Small turning shops want one lathe to run through a shift without someone standing beside it. They need an enclosed robotic machine tending cell. An operator fills it by hand with round steel blanks. It then loads the lathe, takes the finished parts out and keeps them until the next refill. The cell stands against the lathe, so only its front and sides stay free. The stock must be visible from outside, and refilling must not mean stepping in.

The maker is a small machine builder with its own sheet-metal and machine shop. It can't pay for injection moulds or press dies at this volume. Two fitters assemble each cell with one overhead crane.

| Item | Target or limit |
|---|---|
| Volume | 40 cells a year |
| Build cost | 60,000 EUR |
| Width, depth, height | 1,450 × 1,900 × 2,200 mm at most |
| Empty mass | 900 kg at most |
| Blanks | 90 to 120 mm diameter, up to 3 kg each |
| Payload | 6 kg of workpieces held at once, besides the tool that holds them |
| Stock | at least 100 blanks 40 mm thick; up to 500 kg on board |
| Hand loading height | 650 to 1,450 mm above the floor |
| Passage to the lathe | at least 400 mm wide, clear from 1,000 to 1,600 mm above the floor |
| Lathe chuck | axis across the cell, 1,250 mm above the floor and 200 mm behind the cell's rear face |
| Tool flange | ISO 9409-1-31.5-4-M5 |
| Supplies | 400 V three-phase with neutral, 16 A; air at 6 bar |
| Environment | coolant drips and chips inside |
| Loss of power or air | nothing falls, no part is dropped |
| Safety | ISO 10218-2 |

# The design

**Where a hundred blanks go**

Laid flat at 130 mm pitch, 100 blanks need 1.7 m². That leaves little room for a robot in the permitted footprint, so I stack them.

A fixed ring of stacks fails on reach. With the arm at the back, 690 mm behind the ring's centre, the front stacks stand about 1,110 mm away. A carousel brings each stack to the arm instead. Twelve stations on a 430 mm radius are 223 mm apart, which suits carrier plates 200 mm wide.

One station starts empty, to take finished parts. Each of the other eleven has 506 mm of stack height, or twelve blanks of 40 mm, which makes 132. Eight stations would give only 84.

The 1,100 mm table sets the cabinet's shape: a round front of 625 mm radius with two curved doors, glazed so that the stock can be seen, and sides that narrow toward the lathe.

**Turning half a tonne gently**

Full stacks have an inertia of 500 × 0.43² = 92 kgm². Table, pallets and rods bring it to about 112. A ramp of 90°/s² then takes about 180 Nm and pushes the stacks sideways at only 0.07 g. A 750 W servo, a 50:1 gearbox and a 108:18 gear pair give 2.39 × 300 × 0.85 = 609 Nm.

A central shaft would be simpler, but the middle must stay still to carry the stack sensors and their cables. I use a bought slewing ring with a 270 mm bore and stand a fixed pillar inside it. If only half the ring is loaded, the tilting moment is about 250 × 9.81 × 0.27 = 660 Nm. A pin with a tapered tip locks the table at each stop.

The table is 20 mm aluminium, about 49 kg. In steel it would weigh over 90 kg more and use up most of the mass margin.

**Bringing the top blank to one height**

The arm could reach down into the stacks, but two grippers side by side won't pass between guide rods 62 mm from the stack's centre. So a lift under each of the two rear stations raises the stack to a sensor beam at 1,271 mm.

Only 168 mm lies between deck and table, and the lift must pass through a 48 mm hole. A round rack of 32 mm does both. It sinks into a tube through the bay below, and its end screw parks 26 mm above the floor. Stack, plate and rack weigh about 47 kg, or 460 N. The geared 400 W servo gives 1.27 × 50 × 0.9 / 0.022 = 2,600 N. The 50:1 ratio suits the speed: 125 mm/s needs about 2,700 rpm.

**Reaching into someone else's machine**

A gantry would need its beam inside the lathe. A six-axis arm reaches through the rear wall and folds back behind a shutter. Its shoulder stands at 895 mm, with links of 395 and 405 mm. At the chuck the wrist's centre lies about 500 mm forward and 355 mm up. That is about 615 mm of the 800 available.

Two grippers splayed on one bracket let the arm remove a part and load a blank in one visit. Both pieces hang on the arm for a moment, so they share the 6 kg.

**What each joint must hold**

At full stretch the workpieces sit about 1.0 m from the shoulder: 6 × 9.81 × 1.0 = 59 Nm. With links and tool, I estimate 146 Nm at J2 and 68 Nm at J3.

- J1 and J2 use size 32 strain wave units at 120:1. The 2.1 Nm motor could give 176 Nm, but the reducer's average limit holds it to 151.
- J3 uses size 25, held to 75 Nm.
- J4 to J6 use size 17 and have 24 Nm. At J5 the workpieces need 6 × 9.81 × 0.20 = 12 Nm, and the 3 kg tool about 4 more.

Each reducer brings its own crossed roller bearing. Shoulder, elbow and wrist forks add a ball bearing on the far side, which leaves a way for the cables.

The upper arm is hollow cast A356. Its waist is about 74 × 78 mm with walls of about 5 mm. Even J2's peak of 247 Nm bends it at only about 9 MPa, so casting sets the wall.

**Frame, skins and the cost aim**

The frame is welded S235 box tube with a 10 mm deck. Welding pulls it out of true, so the slewing ring's seat is milled afterwards.

The cost aim and the ban on dies decide the skins: 2 mm sheet, laser cut, and rolled or folded where it isn't flat. The arm's covers are sintered PA12, which needs no mould. Castings need only patterns. Servos, reducers, gearboxes, ring, grippers and nearly all controls are bought. The arm's motors are bought as frameless kits, in housings made here.

**Coolant above, electrics below**

A control cabinet 250 mm deep on the back would take the depth to 1,970 mm, over the limit. The controls go under the deck instead, where coolant could reach them. So a 20 mm kerb makes the deck a drained tray, and cables pass it through sealed glands, or inside the posts and the centre pillar. J1 relies on its reducer's own seal, the other joints have lip seals or V-rings, and the arm's plastic covers have gaskets.

**Cables, air and loss of supply**

A 48 V bus, a data lead and a 4 mm air tube run up the hollow J1, inside a guard tube with a 16 mm bore. The bus runs from driver to driver. Only the tool's hose and air tubes loop outside.

Without power, spring-applied brakes hold the arm. J2's gives 2 × 120 = 240 Nm and J3's 0.9 × 120 = 108 Nm, both above the loads. The lift servos have brakes too. Without air, springs keep the grippers shut, and a sprung bolt stands under the closed shutter.

**Assembly and service**

With one crane, heavy units go in from above. The order is welded frame, slewing ring and drive, lifts, controls, table and pallets, then the finished arm on its dowels. Doors, shutter and roof close the cell.

Once docked, the arm controller slides out through a hatch in the left rear quarter. Four screwed panels reach the drives, the tray and the controller's far side.

**Check against the brief**

- **Size:** met, 1,290 × 1,720 × 1,970 mm over buttons, handles and shutter hood, of 1,450 × 1,900 × 2,200.
- **Mass:** not shown: 780 kg is an estimate against 900. The pieces must be summed before release; to be weighed.
- **Blanks:** diameter met; the fingers adjust from 84 to 128 mm for 90 to 120, and the guide rods move in slots. Grip on 3 kg must be worked out for wet jaws and the spring's 600 N alone.
- **Payload:** to be tested. J2 has only 5 Nm in hand at full stretch, and J3 7, on estimated masses. If the summed masses take more, they need larger units. J2 stretched out, and J3 both there and at the chuck, run above their reducers' nominal 96 and 47 Nm. At the chuck and a mean of 500 rpm, J3's lasts 7,000 × (47/63)³ × 2,000/500 = 11,600 h; the buyer has yet to say if that will do.
- **Stock:** 132 blanks against 100, met. They last eight hours at 3.6 minutes a part, so the buyer's cycle time must be asked. The drive suits 500 kg; ring and frame are to be proof-loaded.
- **Loading height:** met, 765 mm at the lowest blank and 1,308 mm at the rod tops, within 650 to 1,450. Nobody steps in: the table brings each stack to 625 − 430 = 195 mm behind the front.
- **Passage:** met, 460 mm wide from 960 to 1,640 mm, against 400 from 1,000 to 1,600.
- **Chuck:** within reach; the path is to be proved when it is taught, since walls and lifts narrow the joint ranges.
- **Tool flange and supplies:** flange met, four M5 on 31.5 mm; voltage and air pressure met. The 16 A isn't shown: one phase may carry 9 + 4 A for arm controller and drive, plus the 24 V supply. Each phase and the neutral must be added up.
- **Coolant:** to be tested, including its effect on the polycarbonate glazing.
- **Loss of power or air:** to be tested.
- **ISO 10218-2:** to be assessed. Each main door has two guard locks.
- **Volume:** no injection moulds or press dies needed; whether a cell can be built every 1.3 weeks is to be worked out.
- **Cost:** not costed; it must be priced against 60,000 EUR before release. Laser-cut skins, sintered covers and shared drive sizes serve it.

design.py (build123d, millimetres) builds the pieces and their assembly, and ends with product, the parts list, where each made piece names the folder of its shop programs. Its other words: bodies: what moves as one, the first standing still; joins: how the copies of a body hold; joints: a tree, each at 0 in the pose drawn; stops: copies that meet at the end of a range; loops: pins that close a linkage; couples: gears, screws, belts and cables; followers: pushed along until they touch; cables: drawn only; order: each copy with the way it comes from, and how far; show: about six seconds of the product at work; carries: the load of its use; yearly: how many are made in a year; spec: the ratings, loads, sizes and flows of such a product; drives: what moves each axis; tools: tool points with their payload. Part 1 of 6:

FILE: design.py
"""Round-fronted machine tending cell: cabinet, twelve-station carousel, two stack lifts and a six-axis arm."""

import math
from collections import defaultdict, namedtuple
from functools import cache

from build123d import *
from build123d.topology import topo_explore_connected_faces


# ---------------------------------------------------------------- threads
PITCH = {2.5: 0.45, 3: 0.5, 4: 0.7, 5: 0.8, 6: 1, 8: 1.25, 10: 1.5, 12: 1, 20: 2.5}  # M12 x 1 is the switches' thread
CLEAR = {2.5: 2.9, 3: 3.4, 4: 4.5, 5: 5.5, 6: 6.6, 8: 9, 10: 11}
BAR_CHAMFER = 0.8
PRESS, JOURNAL_FIT = 0.01, 0.008  # a bearing's seat is so much under its size (M7), its journal so much over (k5)
FLOATING_FIT = 0.02  # the seat of a floating outer ring is so much over its size (H7)
CLINCH_HOLE, SMALL_CLINCH_HOLE = 6.4, 5.4  # M5 and M4 self-clinching nuts
BUTTON_HOLE, BUTTON_NOTCH = 22.3, (3.2, 24.1)  # IEC 60947-5-1 control units; the locating notch's width, and the size over it
LATCH_FLATS = 20  # double-D barrel of a quarter-turn latch
CAM_PLAY = 0.3  # a cam's square hole is so much over the latch's square

# ---------------------------------------------------------------- cabinet; angles run from the centre post to the right
R = 625
SKIN = 2
EDGE_BREAK, SMALL_HOLE = 0.3, 25  # the skins' cut edges are broken, but for holes under this size, which take clinch nuts, screws and controls
WRAP = 99  # the round front runs on into the flanks
FLANK = 360
KINK, REAR = 11, 1000  # the cabinet narrows toward the lathe
PLINTH_Z, PANEL_Z0, PANEL_Z1, SEAM_Z, SILL_Z, HEAD_Z, HEIGHT = 90, 143, 495, 568, 715, 1823, 1970
SEAM, GAP = 0.5, 2.5  # between two bands; round a door or panel
PLATE = 5  # floor, ribs, sill and rim
FLOOR_Z = 98
RIB_R = 575
RIM_Z, RIM_W = 1962, 50
POST, POST_WALL, QUARTER_POST, REAR_POST_X = 40, 2, 50, 332
CENTRE_POST, POST_SLEEVE = 45, 10
STILE_A, HINGE_A, SPLIT_A = 85, 89.5, 0.9
JOINT_A = 0.2  # half the gap at a hinge or panel joint
STRIP_T, BACKING_A = 5, 2.7
BACKING_AT = (-STILE_A, SPLIT_A, STILE_A + 2.54)
PANEL_SCREW_Z, CATCH_Z, SWITCH_Z = (163, 482), 330, 280
FEET = [(-484, -352), (595, -40), (530, 437), (-530, 437), (330, 900), (-330, 900)]
BOSS_D, BOSS_H, STEM_TOP = 40, 30, 86
ANCHORED, ANCHOR_LUG = FEET[4:], (100, 40, 6, 14)  # the feet by the lathe: reach, width, thickness, hole for an M12 floor anchor

# welded base frame
TUBE, SILL_TUBE, TUBE_WALL, TAPPED_WALL = 60, 40, 4, 6
RAIL_X, RAIL_Y0, RAIL_Y1 = 330, -390, 930
SILL_TOP = FLOOR_Z + SILL_TUBE
DECK_Z, DECK_T = 550, 10
BEAM_Z = DECK_Z - DECK_T - TUBE
LEG_Y = (-300, 230, 900)
LEG_SCREW_Z = (190, 440)
CROSS_BEAM_Y = (-300, 225, 580, 800)
OUTRIGGER = {"left": 130, "right": 250, "rear": 190}
POST_HOLE, POST_HOLE_Z, LOCK_HOLE_Z = 14, (300, 1290, 1900), (1780, 1030)
SILL_PLAY, CLEAT, CLEAT_L = 2.5, (20, 3), 30  # the sill clears the welded posts, and lies on an angle at the side of each; sealant closes its gaps to posts and walls
# a kerb makes the deck a drained tray over the electrical bay, and cables pass it in glands
KERB, KERB_INSET, KERB_BEND = (3, 20), 44.5, 30  # section; its middle from the wall; radius at the corners
DECK_GLAND, ARM_WAY, HOME_WAY, LOCK_WAY = 32, (215, 690), (280, 60), (0, -540)
DRAIN_AT, DRAIN_D, DRAIN_BORE, DRAIN_TAIL, DRAIN_HOSE_D = (-250, 895), 32, 16, (19, 30), 24  # its hose leaves through the floor plate
GREASE_WAY, GREASE_AT, GREASE_Z = (-85, 0), (90, 440), 27.5  # the slewing ring's grease line: through the deck, in the left flank, up the ring

# doors
DOOR_T, GLASS_T = 3, 5
DOOR_A0, GLASS_A, EDGE_W = 3.7, (7.5, 86.5), 12
DOOR_TUBE, DOOR_TUBE_R, SCREW_WAY = (40, 20, 3), R - DOOR_T - 0.2, 15  # keeps each door's leading edge from twisting
DOOR_TUBE_A = DOOR_A0 + math.degrees(math.asin(DOOR_TUBE[0] / 2 / R))
WINDOW_A, WINDOW_R = (9, 84), 32
WINDOW_Z = ((768, 1208), (1286, 1757))
DOOR_Z = (SILL_Z + 4, HEAD_Z - 4)
GLASS_Z = (DOOR_Z[0] + PLATE + 3, DOOR_Z[1] - PLATE - 3)
# a strip inside the door clamps each upright edge of the pane, whose holes leave room for it to expand
BEAD, BEAD_L, BEAD_A, BEAD_SCREWS, GLASS_HOLE = (15, 4), 1080, (8.25, 85.25), range(-500, 501, 200), 6.5
BEAD_MOUTH = 4.5  # the beads' threads come out on the door's face, where a countersink breaks their edge
DOOR_RIB_A0, DOOR_RIB_W = 4.2, 28  # ribs along each round door's top and bottom
DOOR_SWING, HORN_R, HORN_LUG, HORN_LIMIT = 105, 72, (92, 20), 614  # the top rib's horn lands on a pin
DOOR_STOP_A, DOOR_STOP_R, DOOR_STOP_D, DOOR_STOP_L = 142, 82, 12, 13  # about the hinge
HANDLE_Z, HANDLE_PITCH = 1250, 132
HINGE_H, HINGE_ARM, HINGE_PITCH, HINGE_STOP = 6, 14, 30, 110  # pin above the face, screws from the pin, screw pitch, stop
HINGE_LEAF_A, HINGE_R = math.degrees(math.atan2(HINGE_ARM, R + HINGE_H)), math.hypot(HINGE_ARM, R + HINGE_H)
DOOR_HINGE_Z, LOWER_HINGE_Z, VENT_HINGE_Z = (800, 1738), (208, 445), (195, 570)
LOCK_SCREW_Z, POST_WASHER = (1545, 1720), (22, 3)
# two guard locks and a magnet catch to each door
LOCK_Z, LOCK_X, LOCK_BODY, LOCK_FLANGE, LOCK_PITCH, KEEPER_PITCH = (1632, 880), 58, (30, 110, 22), (140, 4), 126, 60
LOCK_PLATE, LOCK_PLATE_T, MAGNET_UP, MAGNET_L, MAGNET_SEAT = (168, 210), 8, 88, 25, 10.1
VENT_DOOR = (62, 336, 150, 610)  # along the flank and up
TAB, TAB_EDGE, TAB_AT = (70, 40), 12, (VENT_DOOR[1] - 18, 500)
VENT_LATCH, LATCH_DEPTH, CAM_T, CAM_L = (VENT_DOOR[1] - 28, VENT_DOOR[3] - 25), 18, 4, 38
HOOK_PIN, HOOK_R, HOOK_A = (602, 7), 40, 44  # the lower door's latch is turned from under the floor plate
VENT_SLOT, VENT_COLUMNS, VENT_ROWS = (70, 9), (125, 265), range(195, 500, 37)
STOP_AT, RESET_AT = (75, 1204), (115, 800)
SCREEN_AT, SCREEN_CUT, SCREEN_SCREWS = (215, 1380), (150, 110), (172, 132)  # left flank
FAN_AT, FAN_SCREWS = (200, 330), 105  # left flank
ISOLATOR_AT, INLET_AT, PENDANT_AT, INLET_HOLE = (305, 440), (305, 220), (90, 230), 20.5  # left flank
AIR_INLET_AT, LATHE_SOCKETS, REAR_STOP_AT = (200, 400), [(290, 400), (350, 400)], (250, 1204)  # right rear quarter; the sockets take signals and stop circuit
PORT = (460, 960, 1640)  # opening to the lathe: width, sill, head
# Screwed covers, in the walls that stay free when the cell is docked: opening, cover, screws, and places (right or left, along, up, on the rear quarter)
Hatch = namedtuple("Hatch", "opening cover screws places")
HATCHES = {"Hatch cover": Hatch((360, 336), (390, 380), (300, 358), [(-1, 260, 296, True)]),  # the arm controller slides out here
           # three to the drives and the tray under the table, and one to the arm controller's far screws and plugs
           "Service panel": Hatch((270, 115), (314, 145), (292, 70), [(-1, 200, 642, False), (-1, 260, 642, True), (1, 260, 642, True), (1, 260, 250, True)])}
SHUTTER_W, SHUTTER_T, SHUTTER_Y, SHUTTER_LAP, SHUTTER_STROKE = 500, 3, 6, 20, 700
GUIDE_X, GUIDE_Z, GUIDE_SCREW_Z = 259, (220, 1680), range(250, 1651, 350)
RODLESS_X, RODLESS_Z, RODLESS_SCREW_Z = 290, (830, 1670), (845, 1655)
LUG_X, LUG_Z, LUG_PITCH = 224, 1600, 50
SHUTTER_WAY, SHUTTER_SWITCH = (RODLESS_X, 440), (190, PORT[2] + TAB_EDGE)
BOLT_D, BOLT_STROKE, BOLT_BODY = 6, 10, (20, 45)  # a sprung bolt stands under the shut shutter, until air draws it back
BOLT_AT = (140, PORT[1] - SHUTTER_LAP - BOLT_D / 2 - 0.5)
HOOD, HOOD_DEPTH, HOOD_RELIEF = (636, 205, 1725), 45, 3  # encloses the shutter's whole stroke and closes up to the lathe: width, bottom, top
HOOD_RISE, HOOD_SCREWS = HOOD_DEPTH - 1, [(x, z) for x in (-275, 275) for z in (250, 780, 1700)]
LAMPS = [(-337, 413, 78), (151, 473, -36)]  # middle and direction
LAMP_L, LAMP_PITCH = 600, 400
ROOF_SCREWS = [(0, -600), (520, -300), (-520, -300), (560, 300), (-560, 300), (300, 975), (-300, 975)]
ROOF_HOLE = 6.5  # wide for M5, since the screws stand up to 1.6 m apart on a welded rim

# ---------------------------------------------------------------- carousel
STATIONS, STATION_A0, STATION_R = 12, 15, 430
TABLE_D, TABLE_T, TABLE_Z, TABLE_BORE = 1100, 20, 738, 130
CLEARANCE = 25  # from the table to the sill, and to the parked index pin
PUSHER_HOLE = 48
PALLET = [(-100, -95), (100, -95), (100, 25), (72, 135), (-72, 135), (-100, 25)]
PALLET_T, LOOSE_T, PALLET_R, PALLET_STEP = 15, 12, 15, 4
PALLET_SCREWS, HEAD_HOLE = [(-78, -73), (78, -73), (52, 113), (-52, 113)], 17
PLATE_NOTCH, TAG_SCREWS, TAG_THREAD = (48, (100, -38)), [(-72, 9), (72, 9)], (4, 8)  # finger notch; screws for a station's number tag
SLOT_A, SLOT_R, NUT_SLOT = (30, 150, 270), (42, 78), (13.4, 7)
ROD_D, ROD_L, ROD_R = 16, 555, 62  # two rods make a vee, set for blanks of 106; the third slot takes a further rod
TOMMY_D, TOMMY_Z = 6, 15  # cross hole to tighten a rod by
# slewing ring, spacers, drive and index pin
Spur = namedtuple("Spur", "module teeth backlash bore face key")
PINION, RING_TEETH = Spur(4, 18, 0.2, 25, 42, (8, 15.8)), 108
PAD_T, PAD_SINK, PAD_RIMS, INDEX_PAD = 20, 3, (185, 68), 84  # rims: the pad's radius round ring and gearbox
PAD_DRAIN = (16, 16)  # a channel under the ring drains its bore into the deck's tray: width, and depth down to the pad's weld
RING_BORE, RING_RACE, RING_H, RING_LIFT, RING_PILOT = 270, 350, 45, 10, 352
RING_PLAY = 0.2  # H8/e8 at both of the ring's pilots
RING_PCD, SPACER_PCD, RING_SCREWS, SPACER_D, SPACER_SPIGOT = 305, 390, 8, 32, (20, 6)
HUB, HUB_T, HUB_SPIGOT, SPACER_SEAT = (330, 420), 12, 3, SPACER_SPIGOT[1] + 0.5
RING_Z = DECK_Z + PAD_T - PAD_SINK
HUB_Z = RING_Z + RING_LIFT + RING_H
SPACER_Z = HUB_Z + HUB_T
PINION_A, PINION_R, PINION_Z = -45, PINION.module * (RING_TEETH + PINION.teeth) / 2, RING_Z + 12
GEARBOX_RATIO, GEARBOX_SINK = 50, (15, 9)
INDEX_R, INDEX_A, INDEX_D, INDEX_STROKE, INDEX_SCREWS = 505, -90, 20, 40, 32.5
INDEX_BUSH, INDEX_PLAY = (28, 34, 12), 2 * RING_PLAY  # seat, head, head height; play for the table's run-out
INDEX_FOOT = 2  # the pin's heel above the deck
PIN_FLANGE = 62
SWITCH_HEIGHT, SWITCH_REACH, SWITCH_GAP = 700, 15, 2  # one switch sees each spacer pass, and one each parked pusher
# centre fixture
PILLAR_D, PILLAR_WALL, PILLAR_PCD = 80, 15, 65
FIXTURE = [(-45, -85), (45, -85), (88, -35), (88, 225), (45, 272), (-65, 272), (-105, 225), (-88, -35)]
FIXTURE_Z, FIXTURE_T, FIXTURE_R, FIXTURE_SINK, FIXTURE_WAY = 780, 30, 12, (16, 10), (18, 12)
FIXTURE_CUPS, FIXTURE_CUP, FIXTURE_HOLES = [(-20, -60), (20, -60)], (30, 12), [(x, y) for x in (25, 65) for y in (90, 160, 220)]
PILLAR_THREAD, COLUMN_THREAD, ROD_THREAD, INDEX_THREAD = (8, 18), (4, 12), (8, 16), (8, 15)  # size and depth
COLUMN_AT, COLUMN_D, COLUMN_WALL, COLUMN_TOP, COLUMN_PCD = (-45, 210), 45, 10, 1256, 35
COLUMN_FOOT, FOOT_THREAD = (80, 8, 36, 66), (5, 14)  # flange, its thickness, height, bolt circle
SENSOR_BAR, SENSOR_X, SENSOR_H, BEAM_UP, GLAND_RISER = (130, 46, 6), 46, 50, 9, 45

# ---------------------------------------------------------------- stack lifts, about the pusher's axis
LIFT_A = (165, 195)
LIFT_STROKE, LIFT_CLEARANCE = 560, 10  # the stroke brings an empty plate up through the stack sensor's beam
PUSHER_D, PUSHER_T, PUSHER_SPIGOT, PUSHER_RECESS, SPIGOT_PLAY = 44, 6, (30, 5), 2, 0.4
LIFT_PINION, RACK_D, RACK_THREAD = Spur(2, 22, 0.08, 20, 24, (6, 12.8)), 32, (8, 20)
RACK_BUSH, BUSH_FLANGE, BUFFER_H, RACK_WAY, RACK_TUBE, RACK_TUBE_Z = (38, 20), (44, 3), 5, 48, (54, 2), 22
LIFT_HOUSING, LIFT_FIX, LIFT_THREAD, LIFT_WAY = (72, -36, 80), [(x, y) for x in (-27, 27) for y in (-27, 68)], (8, 18), (150, -55)
PINION_POCKET, PILOT_DEPTH, GEARBOX_FLANGE, GEARBOX_THREAD = (52, 61), 5, (86, 7), (6, 11)
PUSHER_Z = TABLE_Z - TABLE_T - LIFT_CLEARANCE - PUSHER_SPIGOT[1] - PUSHER_T
LIFT_TOP = PUSHER_Z - BUFFER_H
RACK_PITCH_Y = RACK_D / 2 - LIFT_PINION.module
LIFT_AXIS = (RACK_PITCH_Y + LIFT_PINION.module * LIFT_PINION.teeth / 2, LIFT_TOP - 47)
LOW_BUSH_Z = 2 * LIFT_AXIS[1] - LIFT_TOP
RACK_Z = (LOW_BUSH_Z - BUFFER_H - LIFT_STROKE, PUSHER_Z + PUSHER_RECESS)
PARK_Z = TABLE_Z - TABLE_T - CLEARANCE

Servo = namedtuple("Servo", "frame length pilot pcd screw shaft reach")
SERVO_400 = Servo(60, 135, 50, 70, 5, 14, 38)
SERVO_750 = Servo(80, 155, 70, 90, 6, 19, 35)
Gearbox = namedtuple("Gearbox", "d length pilot pcd shoulder reach pinion servo")
CAROUSEL_BOX = Gearbox(115, 130, 80, 100, 35, PINION_Z - DECK_Z, PINION, SERVO_750)
LIFT_BOX = Gearbox(80, 95, 60, 100, 25, (LIFT_HOUSING[0] - LIFT_PINION.face) / 2, LIFT_PINION, SERVO_400)

# ---------------------------------------------------------------- arm
ARM_Y, PEDESTAL, PEDESTAL_T, PEDESTAL_SCREWS = 690, 260, 15, (236, 124)
DOWEL_SLOT = 2  # the pedestal's second dowel only clocks it, in a slot so much longer than wide
BASE_TURN = -90  # J1's dead sector faces the right wall, so that both carousel and lathe lie well within its range
SHOULDER_H, UPPER_ARM, ELBOW_OFFSET, FOREARM, WRIST = 330, 395, 25, 405, 100
POSE = (82, 5, 13, 0, 72, 0)  # J1 to J6, from straight up
LIMITS = ((-170, 170), (-120, 120), (-90, 150), (-160, 160), (-120, 120), (-360, 360))
WALL, PILOT = 5, 2

# One drive cartridge in three sizes: strain wave unit, frameless 48 V motor, brake, encoder and driver
Drive = namedtuple("Drive", "size d length nose out_d pcd screw screws bolt out_pcd out_screw out_screws flange can stator stack rotor bearing bore brake brake_l driver_l brake_pcd small plug phase lead_hole")
LARGE = Drive(32, 112, 43, 8, 78, 102, 5, 8, 50, 62, 8, 6, 6, 91, 80, 26, 48, (25, 37, 7), 18, 66, 16, 6, 58, 3, (24, 10, 5.5), 2, 5.4)
MEDIUM = Drive(25, 85, 37, 7, 58, 77, 4, 8, 45, 44, 6, 6, 5, 68, 58, 20, 34, (17, 26, 5), 11, 48, 14, 4, 41, 2.5, (20, 7, 4), 1.5, 4.4)
SMALL = Drive(17, 62, 30, 10, 40, 55, 3, 6, 30, 31.5, 5, 4, 4, 47, 38, 20, 22, (12, 21, 5), 9.5, 36, 11, 5, 30, 2.5, (16, 5, 4), 1.1, 3.4)
PITCH_UNIT, PITCH_MOTOR = SMALL._replace(out_pcd=26, out_screw=4, out_screws=6, bolt=25), SMALL._replace(d=64)
RATIO, LIP, SHAFT_NOSE, ENCODER_L, WINDING_GAP = 120, 1.5, 12, 3, 1.5
SPRING_ROOM, SPRING_T, SPRING_W = 1, 0.2, 1.8  # a wave spring before each motor's floating front bearing takes up the stack of lengths
HUB_NOSE = (1, 0.5)  # a brake's hub touches only the rear bearing's inner ring: wall and length of its nose
MOTOR_SPIGOT, SPIGOT_FIT = (3, 2), 0.01  # centres a motor in its circular spline: radius beyond the output's, height; play on the diameter
CLOCKING = (180, 90, 90, -60, 0, 180)  # turns each driver's leads to the hand hole or window by which they are guided
# Each driver has its leads soldered on. Those of two neighbours meet in a keyed plug pair, which lies under a cover or behind a hand hole
Coupler = namedtuple("Coupler", "name w h length foot")
BUS_COUPLER, WRIST_COUPLER, COUPLER_FOOT = Coupler("Bus", 16, 11, 36, 30), Coupler("Wrist", 12, 8, 30, 14), 1
HAND_HOLE, HAND_PLUG_T, J2_HAND_X, J3_HAND_X, J4_HAND, J6_HAND_Z = 25, 4, -30, -20, (20, 86), 16
FLANGE_BORE, FLANGE_DEPTH, FLANGE_PIN = 20, 6, 5  # ISO 9409-1-31.5-4-M5
GUARD_WALL = {LARGE.size: 0.5, SMALL.size: 0.25}
IDLER, IDLER_FLOAT = (25, 37, 7), 1  # sealed 6805 on the far side of each fork; its outer ring floats, so far off the floor of its seat
STUB_REACH, STUB_SPIGOT, STUB_FLANGE, STUB_T, STUB_PCD, STUB_BORE = 12, 46, 62, 5, 54, 18
STUB_NECK, STUB_END = (38, 5.5), IDLER_FLOAT - STUB_REACH - IDLER[2]  # the V-ring's seat: diameter, and its shoulder's depth

BASE_H, BASE_FOOT, BASE_FOOT_T, BASE_SCREWS, BASE_DOWEL_X = 228, 200, 18, 160, 91
BASE_PROFILE = [(82, 0), (79, 60), (73.5, 130), (69, 180), (66, 231)]
BASE_ROOM = [(66, 10), (70, 24), (68, 60), (62.5, 130)]  # leaves an even wall of 11, which the foot and the rim's risers feed
BASE_BOX, BASE_WINDOW, SOCKET_Z = (112, 108, 128), (76, 64), 72  # width, reach, height
SOCKET_PLATE, SOCKET_SCREWS = (100, 90, 6), (80, 78)
SOCKETS, AIR_GLAND = [(-19, 10), (19, 10)], (0, -18)
J1_FACE = BASE_H + 2 + PILOT
J2_H = SHOULDER_H - J1_FACE + PILOT  # above the turntable's underside
TURNTABLE = [(-65, 0), (65, 0), (65, 6), (30, 27), (-30, 27), (-65, 6)]
TURNTABLE_CAP, CAP_SCREWS = (107.8, 52, 2), (92, 36)  # shuts the turntable's bore and cable way
CHEEK_X, CHEEK_T, J2_FACE, SHOULDER_SEAL = 54, 34, 78, 120
CHEEK = [(0, 0, 66), (-42, -87, 12), (42, -87, 12)]
CHEEK_SCREWS = [(y, 10 - J2_H) for y in (-42, -18, 18, 42)]
CHEEK_DOWELS, DOWEL_D, DOWEL_L = [(y, 10 - J2_H) for y in (-30, 30)], 6, 20
CHEEK_POCKET, CHEEK_WAY = 70, (20, 18 - J2_H)
SHOULDER_COVER_SCREWS = [(-38, 38), (38, 38), (-42, -60), (42, -60)]

# link sections: z, left, right, front, back, corner radius
BARREL_R, BARREL_X = 62, 52
UPPER_ROWS = [(20, -48, 48, -54, 54, 14), (45, -45, 45, -48, 48, 14), (80, -40, 40, -42, 42, 14), (130, -38, 38, -40, 40, 14), (190, -37, 37, -39, 39, 14),
              (225, -42, 42, -41, 41, 13), (255, -56, 56, -45, 45, 11), (285, -69, 69, -50, 50, 8), (320, -72, 72, -54, 54, 6), (380, -72, 72, -58, 58, 6), (465, -72, 72, -58, 58, 6)]
UPPER_ROOM = [(25, -38, 38, -42, 42, 10), (80, -35, 35, -37, 37, 10), (130, -33, 33, -35, 35, 10), (190, -32, 32, -34, 34, 10), (225, -36, 36, -36, 36, 9),
              (255, -49, 49, -40, 40, 8), (285, -61, 61, -44.5, 44.5, 5), (332, -61, 61, -49, 49, 6)]
EAR_R, EAR_X0, EAR_X1, EAR_BORE, EAR_PCD, J3_FACE = 59, 44, 68, 92, 101, 66
CROTCH = (56, 1.32)  # below the elbow axis, and its fall to front and back
EAR_WINDOW = (26, 317)
OUTPUT_PLATE = (110, 5)
ELBOW_COVER = [(0, 0, 58), (0, -62, 43)]
ELBOW_COVER_SCREWS = [(0, 40), (-31, -66), (31, -66)]
ELBOW_R, ELBOW_X, J4_FACE = 50, 42, 172
ELBOW_TOP = J4_FACE - PILOT - 1
ELBOW_ROWS = [(8, -38, 38, -42, 45, 12), (45, -37, 37, -25, 57, 14), (90, -36, 36, -12, 61, 18), (130, -36, 36, -11, 61, 20), (172, -36, 36, -11, 61, 20)]
ELBOW_ROOM = [(15, -31, 4, -30, 36, 8), (45, -31, 22, -19, 51, 10), (75, -31, 31, -9, 55, 13), (126, -31, 31, -6, 56, 15)]
VALVE_PAD, VALVE_Z, VALVE_PITCH = (44, 30, 64), 68, 28  # width, height, face
J5_Z = FOREARM - J4_FACE + PILOT  # from the forearm's root
FORE_ROWS = [(-3, -36, 36, -36, 36, 20), (25, -38, 41, -37, 37, 17), (55, -41, 53, -38, 38, 11), (80, -43.5, 55.5, -38, 38, 7), (120, -43.5, 55.5, -38, 38, 6), (280, -43.5, 55.5, -38, 38, 6)]
FORE_ROOM = [(10, -31, 31, -31, 31, 15), (30, -33, 36, -32, 32, 12), (60, -34, 44, -33, 33, 8), (162, -34, 44, -33, 33, 8)]
FORK_R, FORK_GAP, FORK_X0, FORK_X1, J5_FACE = 39, 29.5, -40, 52, 27
FORK_CROTCH = (42, 0.7)
PITCH_MOTOR_Z, FORE_WINDOW, FORE_ACCESS, ROOT_T = J5_Z - 105, (24, 142), 44, 10
WRIST_PULLEY, WRIST_PULLEY_X = 20.4, (61, 68)  # GT2, 32 teeth
PITCH_SCREWS, BELT_TRAVEL = (54, 12), (-1, 3)  # the motor slides away from J5 to tension its belt, and toward it to take the belt
WRIST_COVER = [(0, 0, 38), (-26, -131, 10), (26, -131, 10)]
WRIST_COVER_SCREWS, WRIST_COVER_FOOT = [(y, z) for y in (-27, 27) for z in (-36, -62)], [(-27.5, -132), (27.5, -132)]
PITCH_SEAL, UNION_D, UNION_DEPTH, TUBE_SOCKET = (47, 4), 10, 18, 11  # J5's lip seal; the air line's bulkhead union, M10 x 1
HOSE_AT, HOSE_GLAND, TUBE_AT, BOX_Z, BOX_PITCH = (12, 78), 16, (-10, 72), 78, 30
WRIST_R, WRIST_X, WRIST_NECK, WRIST_ROOM, WRIST_FLOOR = 36, 28, 58, 38, 10
WRIST_TOP = WRIST - 2
COVER_WALL, COVER_FLOOR, COVER_THREAD = 2, 4, (3, 7)
GASKET_T, GASKET_GAP, GASKET_EDGES = 1.5, 1, (0.2, 3)  # foam under each cover's rim: free, squeezed, and its edges from the outline
CHEEK_THREAD, EAR_THREAD, PLATE_THREAD, BOX_THREAD = (8, 13), (4, 9), (4, 12), (4, 8)
DOWEL_SEAT, DOWEL_HOLE, TURNTABLE_BORE, PAD_HOLE, BOX_HOLE = 7.98, 8.02, 24, 16, 14

# ---------------------------------------------------------------- tool
SPLAY, BRACKET_W, BRACKET_H, BRACKET_NOSE, BRACKET_FACE, BRACKET_WEB = 40, 70, 66, 19, 76, 8
BRACKET_HOLE = (20, 36, 20)  # diameter, across, up
GRIPPER_D, GRIPPER_H, GRIPPER_PCD, JAW_STROKE = 76, 50, 60, 6
JAW_TOP, JAW_SCREWS, JAW_PIN = 52, (32, 41), (16, 38)
FINGER = [(20, 0), (58, 0), (66, 10), (66, 34), (61, 42), (56, 42), (56, 8), (20, 8)]
FINGER_T, FINGER_R = 12, 2
FINGER_TRAVEL, FINGER_SET = 8, {"blank gripper": 0, "part gripper": -3}  # slotted feet take parts of 84 to 128
SERRATION_Z, SERRATION = range(18, 39, 4), (3, 1.5)
GRIPPER_THREAD, NOZZLE_THREAD, FITTING_THREAD = (5, 7), (8, 10), (5, 7)
NOZZLE_L, NOZZLE_FEED, PORT_Z, TOOL_BOX_Z = 46, 46, (9, 22), 22

# ---------------------------------------------------------------- controls
PANEL, PANEL_Z = (690, 300, 2), 320
DRIVES_AT, DRIVE_PITCH, FILTER_AT = [(-260, 50), (-190, 50), (-120, 50)], 165, (-50, 50)
DIN_L, DIN_AT, DIN_PITCH = 330, [(150, 75), (150, -75)], 280
BOARD, BOARD_AT, BOARD_SCREWS, BOARD_LIFT = (100, 64, 1.6), (-180, -100), (92, 56), 8
BOARD_OUTPUTS, BOARD_INPUTS, TERMINAL_Y = (-16, 0, 16), (-30, 12), 24
AIR_PLATE = (230, 290, 3)
FRL_AT, ISLAND_AT, AIR_PITCH = (-60, 0), (62, 0), 90
CONTROLLER, CONTROLLER_SCREWS = (350, 300, 220), (376, 256)

UP, DOWN, FRONT, BACK, LEFT, RIGHT = (0, 0, 1), (0, 0, -1), (0, -1, 0), (0, 1, 0), (-1, 0, 0), (1, 0, 0)
ON_FLOOR = (Align.CENTER, Align.CENTER, Align.MIN)
HANGING = (Align.CENTER, Align.CENTER, Align.MAX)
CENTRE = [(0, 0)]


# ================================================================ shared features
def sin(a):
    return math.sin(math.radians(a))


def cos(a):
    return math.cos(math.radians(a))


def polar(r, a):
    return (r * sin(a), -r * cos(a))


def bolt_circle(d, count, start=None):
    start = 180 / count if start is None else start
    return [(d / 2 * cos(start + 360 * k / count), d / 2 * sin(start + 360 * k / count)) for k in range(count)]


def corners(w, h=None, about=(0, 0)):
    return [(about[0] + i * w / 2, about[1] + j * (h or w) / 2) for i in (-1, 1) for j in (-1, 1)]


def pair(dx, dy, about=(0, 0)):
    return [(about[0] + i * dx / 2, about[1] + i * dy / 2) for i in (-1, 1)]


def top(z, x=0, y=0):
    return Plane((x, y, z), x_dir=RIGHT, z_dir=UP)


def under(z, x=0, y=0):
    """Looks down; its x is the piece's, its y the piece's -y."""
    return Plane((x, y, z), x_dir=RIGHT, z_dir=DOWN)


def upright(origin, normal):
    """A wall's face, with its y pointing up."""
    return Plane(origin, x_dir=Vector(UP).cross(Vector(normal)), z_dir=normal)


def side(x, z=0):
    return upright((x, 0, z), RIGHT if x > 0 else LEFT)


def on_round(a, z=0, r=R):
    return upright((*polar(r, a), z), (*polar(1, a), 0))


def drill(plane, points, d, depth):
    with Locations(*[plane.location * Pos(*p) for p in points]):
        Cylinder(d / 2, depth, align=HANGING, mode=Mode.SUBTRACT)


def tap(plane, points, d, depth):
    """A blind thread, with the tap drill three pitches deeper and its point."""
    core, floor = (d - PITCH[d]) / 2, depth + 3 * PITCH[d]
    tool = turned([(0, 0), (d / 2, 0), (d / 2, -depth), (core, -depth), (core, -floor), (0, -floor - 0.6 * core)])
    with Locations(*[plane.location * Pos(*p) for p in points]):
        add(tool, mode=Mode.SUBTRACT)


def ream(plane, points, d, depth):
    """A blind reamed hole, with the drill a little deeper and its point."""
    core = (round(d) - 0.2) / 2
    tool = turned([(0, 0), (d / 2, 0), (d / 2, -depth), (core, -depth), (core, -depth - 1.5), (0, -depth - 1.5 - 0.6 * core)])
    with Locations(*[plane.location * Pos(*p) for p in points]):
        add(tool, mode=Mode.SUBTRACT)


def countersink(plane, points, d, depth):
    """For ISO 10642 heads."""
    head, shank = 1.12 * d, CLEAR[d] / 2
    tool = turned([(0, 0), (head, 0), (shank, shank - head), (shank, -depth), (0, -depth)])
    with Locations(*[plane.location * Pos(*p) for p in points]):
        add(tool, mode=Mode.SUBTRACT)


def block(x0, x1, y0, y1, z0, z1, mode=Mode.ADD):
    with Locations((x0, y0, z0)):
        Box(x1 - x0, y1 - y0, z1 - z0, align=Align.MIN, mode=mode)


def disc(d, z0, z1, at=(0, 0), mode=Mode.ADD):
    with Locations((*at, z0)):
        Cylinder(d / 2, z1 - z0, align=ON_FLOOR, mode=mode)


def shape(points, radius=0):
    """A sketch through points, with rounded corners."""
    area = sum(a[0] * b[1] - b[0] * a[1] for a, b in zip(points, points[1:] + points[:1]))
    with BuildSketch() as sketch:
        Polygon(*(points if area > 0 else points[::-1]), align=None)
        if radius:
            fillet(sketch.vertices(), radius)
    return sketch.sketch


def circle(d, at=(0, 0)):
    with BuildSketch() as sketch:
        with Locations(at):
            Circle(d / 2)
    return sketch.sketch


def rectangle(w, h, radius, about=(0, 0)):
    a, b, c, d = corners(w, h, about)
    return shape([a, c, d, b], radius)


def slot(start, end, width):
    run = Vector(end) - Vector(start)
    with BuildSketch() as sketch:
        with Locations((Vector(start) + Vector(end)) / 2):
            SlotCenterToCenter(run.length, width, rotation=math.degrees(math.atan2(run.Y, run.X)))
    return sketch.sketch


def hull(circles, inset=0):
    """The outline round circles (x, y, r) that are listed anticlockwise."""
    rounds = [(Vector(x, y), r - inset) for x, y, r in circles]
    normals = [math.degrees(math.atan2((q - p).Y, (q - p).X) - math.acos((r - s) / (q - p).length)) for (p, r), (q, s) in zip(rounds, rounds[1:] + rounds[:1])]
    with BuildSketch() as sketch:
        with BuildLine():
            for k, (p, r) in enumerate(rounds):
                arc = CenterArc(p, r, normals[k - 1], (normals[k] - normals[k - 1]) % 360)
                q, s = rounds[(k + 1) % len(rounds)]
                Line(arc @ 1, q + Vector(cos(normals[k]), sin(normals[k])) * s)
        make_face()
    return sketch.sketch


def turned(profile):
    """A body of revolution about z, from (radius, z) points."""
    with BuildPart() as part:
        revolve(Plane.XZ * shape(profile), Axis.Z)
    return part.part


def ring(bore, d, z0, z1):
    return turned([(bore / 2, z0), (d / 2, z0), (d / 2, z1), (bore / 2, z1)])


def raise_up(plane, sketch, amount):
    extrude(plane * sketch, amount, dir=plane.z_dir)


def sink(plane, sketch, depth):
    extrude(plane * sketch, depth, dir=-plane.z_dir, mode=Mode.SUBTRACT)


# ================================================================ cabinet
def wall_corners(inset):
    """Where the right wall leaves the round front, where it kinks and where it ends."""
    start = Vector(polar(R - inset, WRAP))
    kink = start + Vector(cos(WRAP), sin(WRAP)) * (FLANK - inset * math.tan(math.radians(KINK / 2)))
    return start, kink, kink + Vector(cos(WRAP + KINK), sin(WRAP + KINK)) * ((REAR - inset - kink.Y) / sin(WRAP + KINK))


QUARTER = (wall_corners(0)[2] - wall_corners(0)[1]).length
REAR_HALF = wall_corners(0)[2].X - SKIN


def plan(inset):
    right = wall_corners(inset)
    left = [Vector(-p.X, p.Y) for p in right]
    with BuildSketch() as sketch:
        with BuildLine():
            ThreePointArc(left[0], (0, inset - R), right[0])
            Polyline(*right, *left[::-1])
        make_face()
    return sketch.sketch


def on_flank(hand, along=0, z=0, quarter=False):
    """The outer face of the right (1) or left (-1) wall."""
    start, a = wall_corners(0)[quarter], WRAP + KINK * quarter
    return upright((hand * (start.X + along * cos(a)), start.Y + along * sin(a), z), (hand * sin(a), -cos(a), 0))


def post_places():
    """Each post's face toward the wall."""
    walls = [on_flank(hand, along, quarter=quarter) for hand in (1, -1) for along, quarter in ((POST / 2, False), (QUARTER_POST, True))]
    return [wall.offset(-SKIN) for wall in walls + [upright((hand * REAR_POST_X, REAR, 0), BACK) for hand in (1, -1)]]


def notch_posts(play):
    with Locations(*[wall.location * Pos(0, 0, 5) for wall in post_places()]):
        Box(POST + 2 * play, 100, POST + 5 + play, align=HANGING, mode=Mode.SUBTRACT)


def band(a0, a1, z0, z1, t=SKIN, r=R):
    """Sheet rolled to the front's curve."""
    with BuildPart() as part:
        revolve(Plane((0, 0, 0), x_dir=(*polar(1, a0), 0), z_dir=(*polar(1, a0 - 90), 0)) * shape([(r - t, z0), (r, z0), (r, z1), (r - t, z1)]), Axis.Z, a1 - a0)
    return part.part


def pierce(holes):
    """Radial holes (angle, z, diameter) through the round front."""
    with Locations(*[on_round(a, z, R + 1).location for a, z, d in holes if d == holes[0][2]]):
        Cylinder(holes[0][2] / 2, 12, align=HANGING, mode=Mode.SUBTRACT)
    if rest := [hole for hole in holes if hole[2] != holes[0][2]]:
        pierce(rest)


def is_square(edge):
    """A cut edge, unlike the line along which a bend begins."""
    one, other = (Face(face).normal_at(edge @ 0.5) for face in topo_explore_connected_faces(edge))
    return abs(one.dot(other)) < 0.5


def deburred(sheet, walls=1):
    """A skin with its outline and openings broken on both faces; walls: how many its sharp bends part it into."""
    with BuildPart() as part:
        add(sheet)
        faces = part.faces().sort_by(SortBy.AREA)[-2 * walls:]
        edges = [edge for face in faces for wire in face.wires() if wire.length > math.pi * SMALL_HOLE for edge in wire.edges()]
        chamfer([edge for edge in edges if is_square(edge)], EDGE_BREAK)
    return part.part


def hinge_holes(a, heights, d):
    return [(a, z + dz, d) for z in heights for dz in (-HINGE_PITCH / 2, HINGE_PITCH / 2)]


# Rolled sheets: from and to angle, from and to height, thickness, outer radius, holes
Rolled = namedtuple("Rolled", "a0 a1 z0 z1 t r holes", defaults=(SKIN, R, ()))
DOOR_HOLES = [(DOOR_TUBE_A, z, CLEAR[8]) for _, z in pair(0, HANDLE_PITCH, (0, HANDLE_Z))]
MID_DOOR = (SILL_Z + HEAD_Z) / 2
BEAD_HOLES = [(a, MID_DOOR + z) for a in BEAD_A for z in BEAD_SCREWS]
ROLLED = {
    "Plinth band": Rolled(-WRAP, WRAP, PLINTH_Z, PANEL_Z0),
    "Lower waist band": Rolled(-WRAP, WRAP, PANEL_Z1, SEAM_Z),
    "Upper waist band": Rolled(-WRAP, WRAP, SEAM_Z + SEAM, SILL_Z),
    "Top band": Rolled(-WRAP, WRAP, HEAD_Z, HEIGHT),
    "Left stile": Rolled(-WRAP, -STILE_A - JOINT_A, PANEL_Z0, PANEL_Z1),
    "Right stile": Rolled(STILE_A + JOINT_A, WRAP, PANEL_Z0, PANEL_Z1, holes=hinge_holes(STILE_A + HINGE_LEAF_A, LOWER_HINGE_Z, CLEAR[5])),
    "Hinge strip": Rolled(HINGE_A + JOINT_A, WRAP, SILL_Z - MID_DOOR, HEAD_Z - MID_DOOR, STRIP_T, holes=hinge_holes(HINGE_A + HINGE_LEAF_A, [z - MID_DOOR for z in DOOR_HINGE_Z], 5)),
    "Backing strip": Rolled(-BACKING_A, BACKING_A, FLOOR_Z, PANEL_Z1, STRIP_T, R - SKIN, hinge_holes(-HINGE_LEAF_A, LOWER_HINGE_Z, 5)
                            + [(a, z, 5) for a in (-HINGE_LEAF_A, HINGE_LEAF_A) for z in PANEL_SCREW_Z] + [(HINGE_LEAF_A, CATCH_Z, 10.1), (HINGE_LEAF_A, SWITCH_Z, 12)]),
    "Lower panel": Rolled(-STILE_A + JOINT_A, SPLIT_A - JOINT_A, PANEL_Z0 + GAP, PANEL_Z1 - GAP, holes=[(a, z, CLEAR[5]) for a in (HINGE_LEAF_A - STILE_A, SPLIT_A - HINGE_LEAF_A) for z in PANEL_SCREW_Z]),
    "Lower door": Rolled(SPLIT_A + JOINT_A, STILE_A - JOINT_A, PANEL_Z0 + GAP, PANEL_Z1 - GAP, holes=hinge_holes(STILE_A - HINGE_LEAF_A, LOWER_HINGE_Z, CLINCH_HOLE)),
    "Door frame": Rolled(DOOR_A0, HINGE_A - JOINT_A, *DOOR_Z, DOOR_T, holes=DOOR_HOLES + hinge_holes(HINGE_A - HINGE_LEAF_A, DOOR_HINGE_Z, CLINCH_HOLE) + [(*p, 4) for p in BEAD_HOLES]),
    "Glazing": Rolled(*GLASS_A, *GLASS_Z, GLASS_T, R - DOOR_T, [(*p, GLASS_HOLE) for p in BEAD_HOLES]),
}


def rolled(name):
    sheet = ROLLED[name]
    with BuildPart() as part:
        add(band(*sheet[:6]))
        if sheet.holes:
            pierce(sheet.holes)
    return part.part


def make_plinth_band():
    return deburred(rolled("Plinth band"))


def make_lower_waist_band():
    return deburred(rolled("Lower waist band"))


def make_upper_waist_band():
    return deburred(rolled("Upper waist band"))


def make_top_band():
    return deburred(rolled("Top band"))


def make_left_stile():
    return deburred(rolled("Left stile"))


def make_right_stile():
    return deburred(rolled("Right stile"))


def make_hinge_strip():
    return deburred(rolled("Hinge strip"))


def make_left_hinge_strip():
    return mirror(make_hinge_strip(), Plane.YZ)


def make_backing_strip():
    return rolled("Backing strip")


def make_lower_panel():
    return deburred(rolled("Lower panel"))


def make_lower_door():
    return deburred(rolled("Lower door"))


@cache
def make_right_door_frame():
    windows = [band(*WINDOW_A, *heights, DOOR_T + 4, R + 2) for heights in WINDOW_Z]
    windows = [window.fillet(WINDOW_R, window.edges().filter_by(lambda e: e.length < DOOR_T + 5)) for window in windows]
    mouth = turned([(0, -BEAD_MOUTH / 2), (BEAD_MOUTH / 2 + 1, 1), (0, 1)])
    with BuildPart() as part:
        add(rolled("Door frame"))
        add(windows, mode=Mode.SUBTRACT)
        with Locations(*[on_round(*at) for at in BEAD_HOLES]):
            add(mouth, mode=Mode.SUBTRACT)
    return deburred(part.part)


def make_left_door_frame():
    return mirror(make_right_door_frame(), Plane.YZ)


def make_right_glazing():
    """Formed hot to the door's radius, so that it lies in the frame without stress."""
    return rolled("Glazing")


def make_left_glazing():
    return mirror(make_right_glazing(), Plane.YZ)


BEAD_FACE = upright((0, BEAD[1] / 2, 0), BACK)


def make_glazing_bead():
    with BuildPart() as part:
        Box(*BEAD, BEAD_L)
        drill(BEAD_FACE, [(0, z) for z in BEAD_SCREWS], CLEAR[4], BEAD[1])
    return part.part


EDGE_SECTION = [(-EDGE_W, 0), (0, 0), (0, DOOR_TUBE[1]), (-DOOR_T, DOOR_TUBE[1]), (-DOOR_T, DOOR_T), (-EDGE_W, DOOR_T)]
DOOR_H = DOOR_Z[1] - DOOR_Z[0]


def make_edge_strip():
    with BuildPart() as part:
        extrude(shape(EDGE_SECTION), DOOR_H / 2, both=True)
    return part.part


def about_hinge(hinge_a, turn):
    return Rot(0, 0, hinge_a) * Pos(0, -HINGE_R, 0) * Rot(0, 0, turn)


def door_rib(door, hinge_a=None):
    """Stiffens a round door; with the hinge's angle, it has the horn that ends the door's swing."""
    sheet, (reach, width) = ROLLED[door], HORN_LUG
    with BuildPart() as part:
        if hinge_a:
            horn = about_hinge(hinge_a, DOOR_STOP_A - DOOR_SWING)
            extrude(horn * (circle(2 * HORN_R) + rectangle(reach, width, 3, (reach / 2, -(width + DOOR_STOP_D) / 2))), PLATE)
            disc(2 * HORN_LIMIT, 0, PLATE, mode=Mode.INTERSECT)
        add(band(DOOR_RIB_A0, sheet.a1 - 0.5, 0, PLATE, DOOR_RIB_W, sheet.r - sheet.t))
    return part.part


def make_door_rib():
    return door_rib("Door frame")


def make_door_top_rib():
    return door_rib("Door frame", HINGE_A)


def make_lower_door_rib():
    return door_rib("Lower door")


def make_lower_door_top_rib():
    return door_rib("Lower door", STILE_A)


def make_door_stop():
    with BuildPart() as part:
        Cylinder(DOOR_STOP_D / 2, DOOR_STOP_L, align=ON_FLOOR)
    return part.part


LIFTS = [Pos(*polar(STATION_R, a)) * Rot(0, 0, 180 * k) for k, a in enumerate(LIFT_A)]
HOOK_AT = tuple(p - q for p, q in zip(polar(*HOOK_PIN), polar(HOOK_R, HOOK_A)))


def in_plan(frames, points=CENTRE):
    return [tuple((frame * Pos(*p)).position)[:2] for frame in frames for p in points]


def latch_cutout():
    """Its flats keep the latch's body from turning."""
    return circle(BUTTON_HOLE) & rectangle(2 * BUTTON_HOLE, LATCH_FLATS + 0.2, 0)


def switch_cutout(at):
    """Its notch keeps the main switch from turning."""
    width, over = BUTTON_NOTCH
    return Pos(*at) * (circle(BUTTON_HOLE) + rectangle(width, 6, 0.5, (0, over - BUTTON_HOLE / 2 - 3)))


def make_floor_plate():
    with BuildPart() as part:
        extrude(plan(SKIN), PLATE)
        drill(top(PLATE), in_plan(LIFTS), RACK_TUBE[0] + 0.2, PLATE)
        sink(top(PLATE, *HOOK_AT), Rot(0, 0, HOOK_A + 90) * latch_cutout(), PLATE)
        drill(top(PLATE), [DRAIN_AT], DRAIN_D, PLATE)  # M32 x 1.5
    return part.part


def make_foot_boss():
    with BuildPart() as part:
        Cylinder(BOSS_D / 2, BOSS_H, align=ON_FLOOR)
        chamfer(part.edges().group_by(Axis.Z)[0], BAR_CHAMFER)
        Hole(10)  # M20
    return part.part


def make_rib():
    return band(-WRAP, WRAP, 0, PLATE, R - SKIN - RIB_R, R - SKIN)

def make_sill_plate():
    with BuildPart() as part:
        extrude(plan(SKIN), PLATE)
        Hole(RIB_R)
        sink(top(PLATE), rectangle(PEDESTAL + 60, 420, 20, (0, ARM_Y + 20)), PLATE)
        notch_posts(SILL_PLAY)
        drill(top(PLATE), [(0, CENTRE_POST / 2 - R)], POST_HOLE, PLATE)
    return part.part


def make_sill_cleat():
    leg, t = CLEAT
    with BuildPart() as part:
        extrude(shape([(0, 0), (leg, 0), (leg, t), (t, t), (t, leg), (0, leg)]), CLEAT_L / 2, both=True)
    return part.part


def make_roof_rim():
    with BuildPart() as part:
        extrude(plan(SKIN), PLATE)
        sink(top(PLATE), plan(RIM_W), PLATE)
        drill(top(PLATE), ROOF_SCREWS, 5, PLATE)
    return part.part


LAMP_SCREWS = [pair(LAMP_PITCH * cos(a), LAMP_PITCH * sin(a), (x, y)) for x, y, a in LAMPS]


def make_roof():
    with BuildPart() as part:
        extrude(plan(SKIN + 4), SKIN)
        drill(top(SKIN), ROOF_SCREWS, ROOF_HOLE, SKIN)
        drill(top(SKIN), sum(LAMP_SCREWS, []), CLEAR[5], SKIN)
    return deburred(part.part)


PINION_AT, INDEX_AT = polar(PINION_R, PINION_A), polar(INDEX_R, INDEX_A)
CROSS_SILL_Y = (LEG_Y[0], 255, 545, 835)
CONTROLLER_Y = (CROSS_SILL_Y[2] + CROSS_SILL_Y[3]) / 2
HOME_SCREWS = pair(0, 24, (30, 0))
SWITCH_BRACKETS = [Pos((SPACER_PCD + SPACER_D) / 2 + SWITCH_GAP + SWITCH_REACH, 0), *(at * Rot(0, 0, -90) * Pos(PUSHER_D / 2 + SWITCH_GAP + SWITCH_REACH, 0) for at in LIFTS)]
GLANDS = [ARM_WAY, HOME_WAY, LOCK_WAY, *in_plan(LIFTS, [LIFT_WAY])]
PEDESTAL_DOWELS = pair(PEDESTAL_SCREWS[0], 0)
PEDESTAL_SLOT = pair(DOWEL_SLOT, 0, PEDESTAL_DOWELS[1])


def make_deck():
    """Every screw through it goes in with sealant, and its dowel holes are reamed after welding."""
    face, pedestal = top(DECK_T), top(DECK_T, 0, ARM_Y)
    with BuildPart() as part:
        extrude(plan(SKIN + 6), DECK_T)
        notch_posts(2)
        for points, d in ((GLANDS, DECK_GLAND), ([DRAIN_AT], DRAIN_D), ([GREASE_WAY], 12), (CENTRE, 30), ([INDEX_AT], INDEX_D + 2), ([PINION_AT], CAROUSEL_BOX.d + 5), (in_plan(LIFTS), RACK_WAY)):
            drill(face, points, d, DECK_T)
        drill(face, bolt_circle(PILLAR_PCD, 4) + in_plan(LIFTS, LIFT_FIX), CLEAR[8], DECK_T)
        drill(face, corners(INDEX_SCREWS, about=INDEX_AT), CLEAR[6], DECK_T)
        drill(pedestal, corners(*PEDESTAL_SCREWS), 10, DECK_T)
        drill(pedestal, PEDESTAL_DOWELS, DOWEL_SEAT, DECK_T)
        drill(face, in_plan(SWITCH_BRACKETS, HOME_SCREWS), 5, DECK_T)
    return part.part


PAD_OUTLINE = [(*at, r) for at, r in zip((*CENTRE, PINION_AT), PAD_RIMS)]
PAD_DRAIN_ENDS = [(0, RING_BORE / 2 - 2), (0, PAD_RIMS[0] + 2)]
GEARBOX_SCREWS = bolt_circle(CAROUSEL_BOX.pcd, 4, 0)


def make_ring_pad():
    """Its seats for slewing ring and gearbox are cut in one set-up, on the welded base frame."""
    face, box = top(PAD_T), top(PAD_T, *PINION_AT)
    with BuildPart() as part:
        extrude(hull(PAD_OUTLINE), PAD_T)
        Hole(RING_BORE / 2)
        drill(face, CENTRE, RING_RACE + RING_PLAY, PAD_SINK)
        sink(face, slot(*PAD_DRAIN_ENDS, PAD_DRAIN[0]), PAD_DRAIN[1])
        drill(face, bolt_circle(RING_PCD, RING_SCREWS), 10, PAD_T)
        drill(box, CENTRE, CAROUSEL_BOX.pilot + 0.04, PAD_T)
        drill(box, GEARBOX_SCREWS, CLEAR[8], PAD_T)
        drill(box, GEARBOX_SCREWS, *GEARBOX_SINK)
    return part.part


def make_index_pad():
    """The pin guide's seat is cut after welding, from the slewing ring's."""
    with BuildPart() as part:
        add(ring(INDEX_D + 2, INDEX_PAD, 0, PAD_T))
        drill(top(PAD_T), CENTRE, PIN_FLANGE + 0.04, PAD_SINK)
        drill(top(PAD_T), corners(INDEX_SCREWS), CLEAR[6], PAD_T)
    return part.part


def kerb_runs():
    """The straights of half the kerb, after the round front, and the angle of each bend between them."""
    start, kink, end = wall_corners(KERB_INSET)
    turns = (KINK, 180 - WRAP - KINK)
    first, second = (KERB_BEND * math.tan(math.radians(a / 2)) for a in turns)
    return ((kink - start).length - first, (end - kink).length - first - second, end.X - second), turns


def make_kerb():
    """The right half; turned over, it is the left."""
    runs, turns = kerb_runs()
    with BuildPart() as part:
        with BuildLine() as path:
            edge = CenterArc((0, 0), R - KERB_INSET, -90, WRAP)
            for run, turn in zip(runs, (*turns, 0)):
                edge = Line(edge @ 1, edge @ 1 + (edge % 1) * run)
                if turn:
                    edge = JernArc(edge @ 1, edge % 1, KERB_BEND, turn)
        with BuildSketch(upright((0, KERB_INSET - R, 0), RIGHT)):
            Rectangle(*KERB)
        sweep(path=path.wire())
    return part.part


RACK_TUBE_L = DECK_Z - DECK_T - RACK_TUBE_Z


def make_rack_tube():
    """Takes a lift's rack through the electrical bay; the end that stands out under the floor plate is deburred at the saw."""
    d, wall = RACK_TUBE
    with BuildPart() as part:
        add(ring(d - 2 * wall, d, 0, RACK_TUBE_L))
        chamfer(part.edges().group_by(Axis.Z)[0], EDGE_BREAK)
    return part.part


# Box tubes, along z: width, depth, wall, length, and holes (x, z, diameter) in the face toward -y; a 6.5 hole vents a closed tube
Tube = namedtuple("Tube", "w h wall length holes", defaults=((),))
CROSS = 2 * RAIL_X - TUBE
CONTROLLER_DY = CONTROLLER_Y - CONTROLLER_SCREWS[1] / 2 - CROSS_SILL_Y[2]
CONTROLLER_FIX_X = [CROSS / 2 + i * CONTROLLER_SCREWS[0] / 2 for i in (-1, 1)]
TUBES = {
    "Long sill": Tube(TUBE, SILL_TUBE, TUBE_WALL, RAIL_Y1 - RAIL_Y0),
    "Cross sill": Tube(TUBE, SILL_TUBE, TAPPED_WALL, CROSS, [(-CONTROLLER_DY, z, 6) for z in CONTROLLER_FIX_X]),
    "Left outrigger": Tube(TUBE, SILL_TUBE, TUBE_WALL, OUTRIGGER["left"]),
    "Right outrigger": Tube(TUBE, SILL_TUBE, TUBE_WALL, OUTRIGGER["right"]),
    "Rear outrigger": Tube(TUBE, SILL_TUBE, TUBE_WALL, OUTRIGGER["rear"]),
    "Leg": Tube(TUBE, TUBE, TAPPED_WALL, BEAM_Z - SILL_TOP, [(0, z - SILL_TOP, 6) for z in LEG_SCREW_Z]),
    "Long beam": Tube(TUBE, TUBE, TUBE_WALL, RAIL_Y1 - RAIL_Y0),
    "Cross beam": Tube(TUBE, TUBE, TUBE_WALL, CROSS, [(0, CROSS / 2, 6.5)]),
    "Post": Tube(POST, POST, POST_WALL, RIM_Z - PLATE - FLOOR_Z, [(0, z - FLOOR_Z, POST_HOLE) for z in POST_HOLE_Z]),
    "Centre post": Tube(CENTRE_POST, CENTRE_POST, POST_WALL, HEAD_Z - SILL_Z),
    "Door tube": Tube(*DOOR_TUBE, DOOR_H - 2 * PLATE, [(0, z - DOOR_Z[0] - PLATE, d) for _, z, d in DOOR_HOLES]),
}


def box_tube(name):
    w, h, wall, length, holes = TUBES[name]
    with BuildPart() as part:
        with BuildSketch():
            RectangleRounded(w, h, wall + 2)
            RectangleRounded(w - 2 * wall, h - 2 * wall, 2, mode=Mode.SUBTRACT)
        extrude(amount=length)
        for x, z, d in holes:
            drill(upright((0, -h / 2, 0), FRONT), [(x, z)], d, wall + 1)
    return part.part


def make_long_sill():
    return box_tube("Long sill")


def make_cross_sill():
    return box_tube("Cross sill")


def make_left_outrigger():
    return box_tube("Left outrigger")


def make_right_outrigger():
    return box_tube("Right outrigger")


def make_rear_outrigger():
    return box_tube("Rear outrigger")


def make_leg():
    return box_tube("Leg")


def make_long_beam():
    return box_tube("Long beam")


def make_cross_beam():
    return box_tube("Cross beam")


def make_post():
    return box_tube("Post")


def make_centre_post():
    with BuildPart() as part:
        add(box_tube("Centre post"))
        drill(upright((0, -CENTRE_POST / 2, -SILL_Z), FRONT), [(0, z) for z in LOCK_SCREW_Z], CLEAR[6], CENTRE_POST)
        back = upright((0, CENTRE_POST / 2, -SILL_Z), BACK)
        drill(back, [(0, z) for z in LOCK_SCREW_Z], POST_SLEEVE + 0.2, POST_WALL + 1)
        drill(back, [(0, z) for z in LOCK_HOLE_Z], POST_HOLE, POST_WALL + 1)
    return part.part


DOOR_TUBE_BACK = upright((0, DOOR_TUBE[1] / 2, -DOOR_Z[0] - PLATE), BACK)
HANDLE_SCREWS, KEEPER_SCREWS = pair(0, HANDLE_PITCH, (0, HANDLE_Z)), [p for z in LOCK_Z for p in pair(0, KEEPER_PITCH, (0, z))]


def make_door_tube():
    with BuildPart() as part:
        add(box_tube("Door tube"))
        drill(DOOR_TUBE_BACK, HANDLE_SCREWS, SCREW_WAY, DOOR_TUBE[2] + 1)
        drill(DOOR_TUBE_BACK, KEEPER_SCREWS, 4, DOOR_TUBE[2] + 1)
    return part.part


def flank_cutouts(hand):
    """What is cut from a side wall, as (along, z) sketches: on the flank, and on the rear quarter."""
    def holes(points, d):
        return [circle(d, p) for p in points]

    if hand > 0:
        x0, x1, z0, z1 = VENT_DOOR
        door = [rectangle(x1 - x0, z1 - z0, 3, ((x0 + x1) / 2, (z0 + z1) / 2))]
        cutouts = (door + holes([STOP_AT, RESET_AT], BUTTON_HOLE) + holes([h[:2] for h in hinge_holes(x0 - HINGE_ARM, VENT_HINGE_Z, 0)], CLINCH_HOLE),
                   holes([REAR_STOP_AT], BUTTON_HOLE) + holes([AIR_INLET_AT, *LATHE_SOCKETS], INLET_HOLE))
    else:
        grille = [slot((FAN_AT[0] - 38, FAN_AT[1] + dz), (FAN_AT[0] + 38, FAN_AT[1] + dz), 7) for dz in range(-42, 43, 12)]
        screws = holes(corners(FAN_SCREWS, about=FAN_AT) + corners(*SCREEN_SCREWS, SCREEN_AT), CLEAR[4])
        cutouts = (grille + screws + [rectangle(*SCREEN_CUT, 3, SCREEN_AT), switch_cutout(ISOLATOR_AT)] + holes([STOP_AT], BUTTON_HOLE) + holes([INLET_AT, PENDANT_AT, GREASE_AT], INLET_HOLE), [])
    for hatch in HATCHES.values():
        for wall, along, z, quarter in hatch.places:
            if wall == hand:
                cutouts[quarter].extend([rectangle(*hatch.opening, 15, (along, z)), *holes(corners(*hatch.screws, (along, z)), CLINCH_HOLE)])
    return cutouts


def flank(hand):
    """A side wall as it lies on the right: x along it, y inward."""
    cutouts = flank_cutouts(hand)
    run = Vector(cos(KINK), sin(KINK))
    inner = Vector(FLANK - SKIN * math.tan(math.radians(KINK / 2)), SKIN)
    end = Vector(FLANK, 0) + run * QUARTER
    with BuildPart() as part:
        with BuildSketch(top(PLINTH_Z)) as section:
            Polygon((0, 0), (FLANK, 0), end, end + Vector(-run.Y, run.X) * SKIN, inner, (0, SKIN), align=None)
            for point, radius in ((inner, SKIN), (Vector(FLANK, 0), 2 * SKIN)):
                fillet(section.vertices().sort_by_distance(point)[0], radius)
        extrude(amount=HEIGHT - PLINTH_Z)
        for wall, sketches in zip((upright((0, 0, 0), FRONT), upright((FLANK, 0, 0), (run.Y, -run.X, 0))), cutouts):
            sink(wall, Sketch([face for sketch in sketches for face in sketch.faces()]), SKIN)
    return deburred(part.part, 2)


def make_right_flank():
    return flank(1)


def make_left_flank():
    return mirror(flank(-1), Plane.YZ)


def make_vent_door():
    x0, x1, z0, z1 = VENT_DOOR
    length, width = VENT_SLOT
    with BuildPart() as part:
        with BuildSketch():
            with Locations(((x0 + x1) / 2, (z0 + z1) / 2)):
                RectangleRounded(x1 - x0 - 2 * GAP, z1 - z0 - 2 * GAP, 2)
            with Locations(*[(x, z) for x in VENT_COLUMNS for z in VENT_ROWS]):
                SlotOverall(length, width, mode=Mode.SUBTRACT)
        extrude(amount=SKIN)
        drill(top(SKIN), [h[:2] for h in hinge_holes(x0 + HINGE_ARM, VENT_HINGE_Z, 0)], CLINCH_HOLE, SKIN)
        sink(top(SKIN, *VENT_LATCH), latch_cutout(), SKIN)
    return deburred(part.part)


def make_catch_tab():
    """Seat for a safety switch or the shutter's bolt; one is also the vent door's stop."""
    with BuildPart() as part:
        extrude(rectangle(*TAB, 2, (0, TAB[1] / 2 - TAB_EDGE)), STRIP_T)
        Hole(6)  # M12 x 1
    return part.part


GUIDE_SCREWS, RODLESS_SCREWS = [(x, z) for x in (-GUIDE_X, GUIDE_X) for z in GUIDE_SCREW_Z], [(-RODLESS_X, z) for z in RODLESS_SCREW_Z]
REAR_NUTS = GUIDE_SCREWS + RODLESS_SCREWS + HOOD_SCREWS
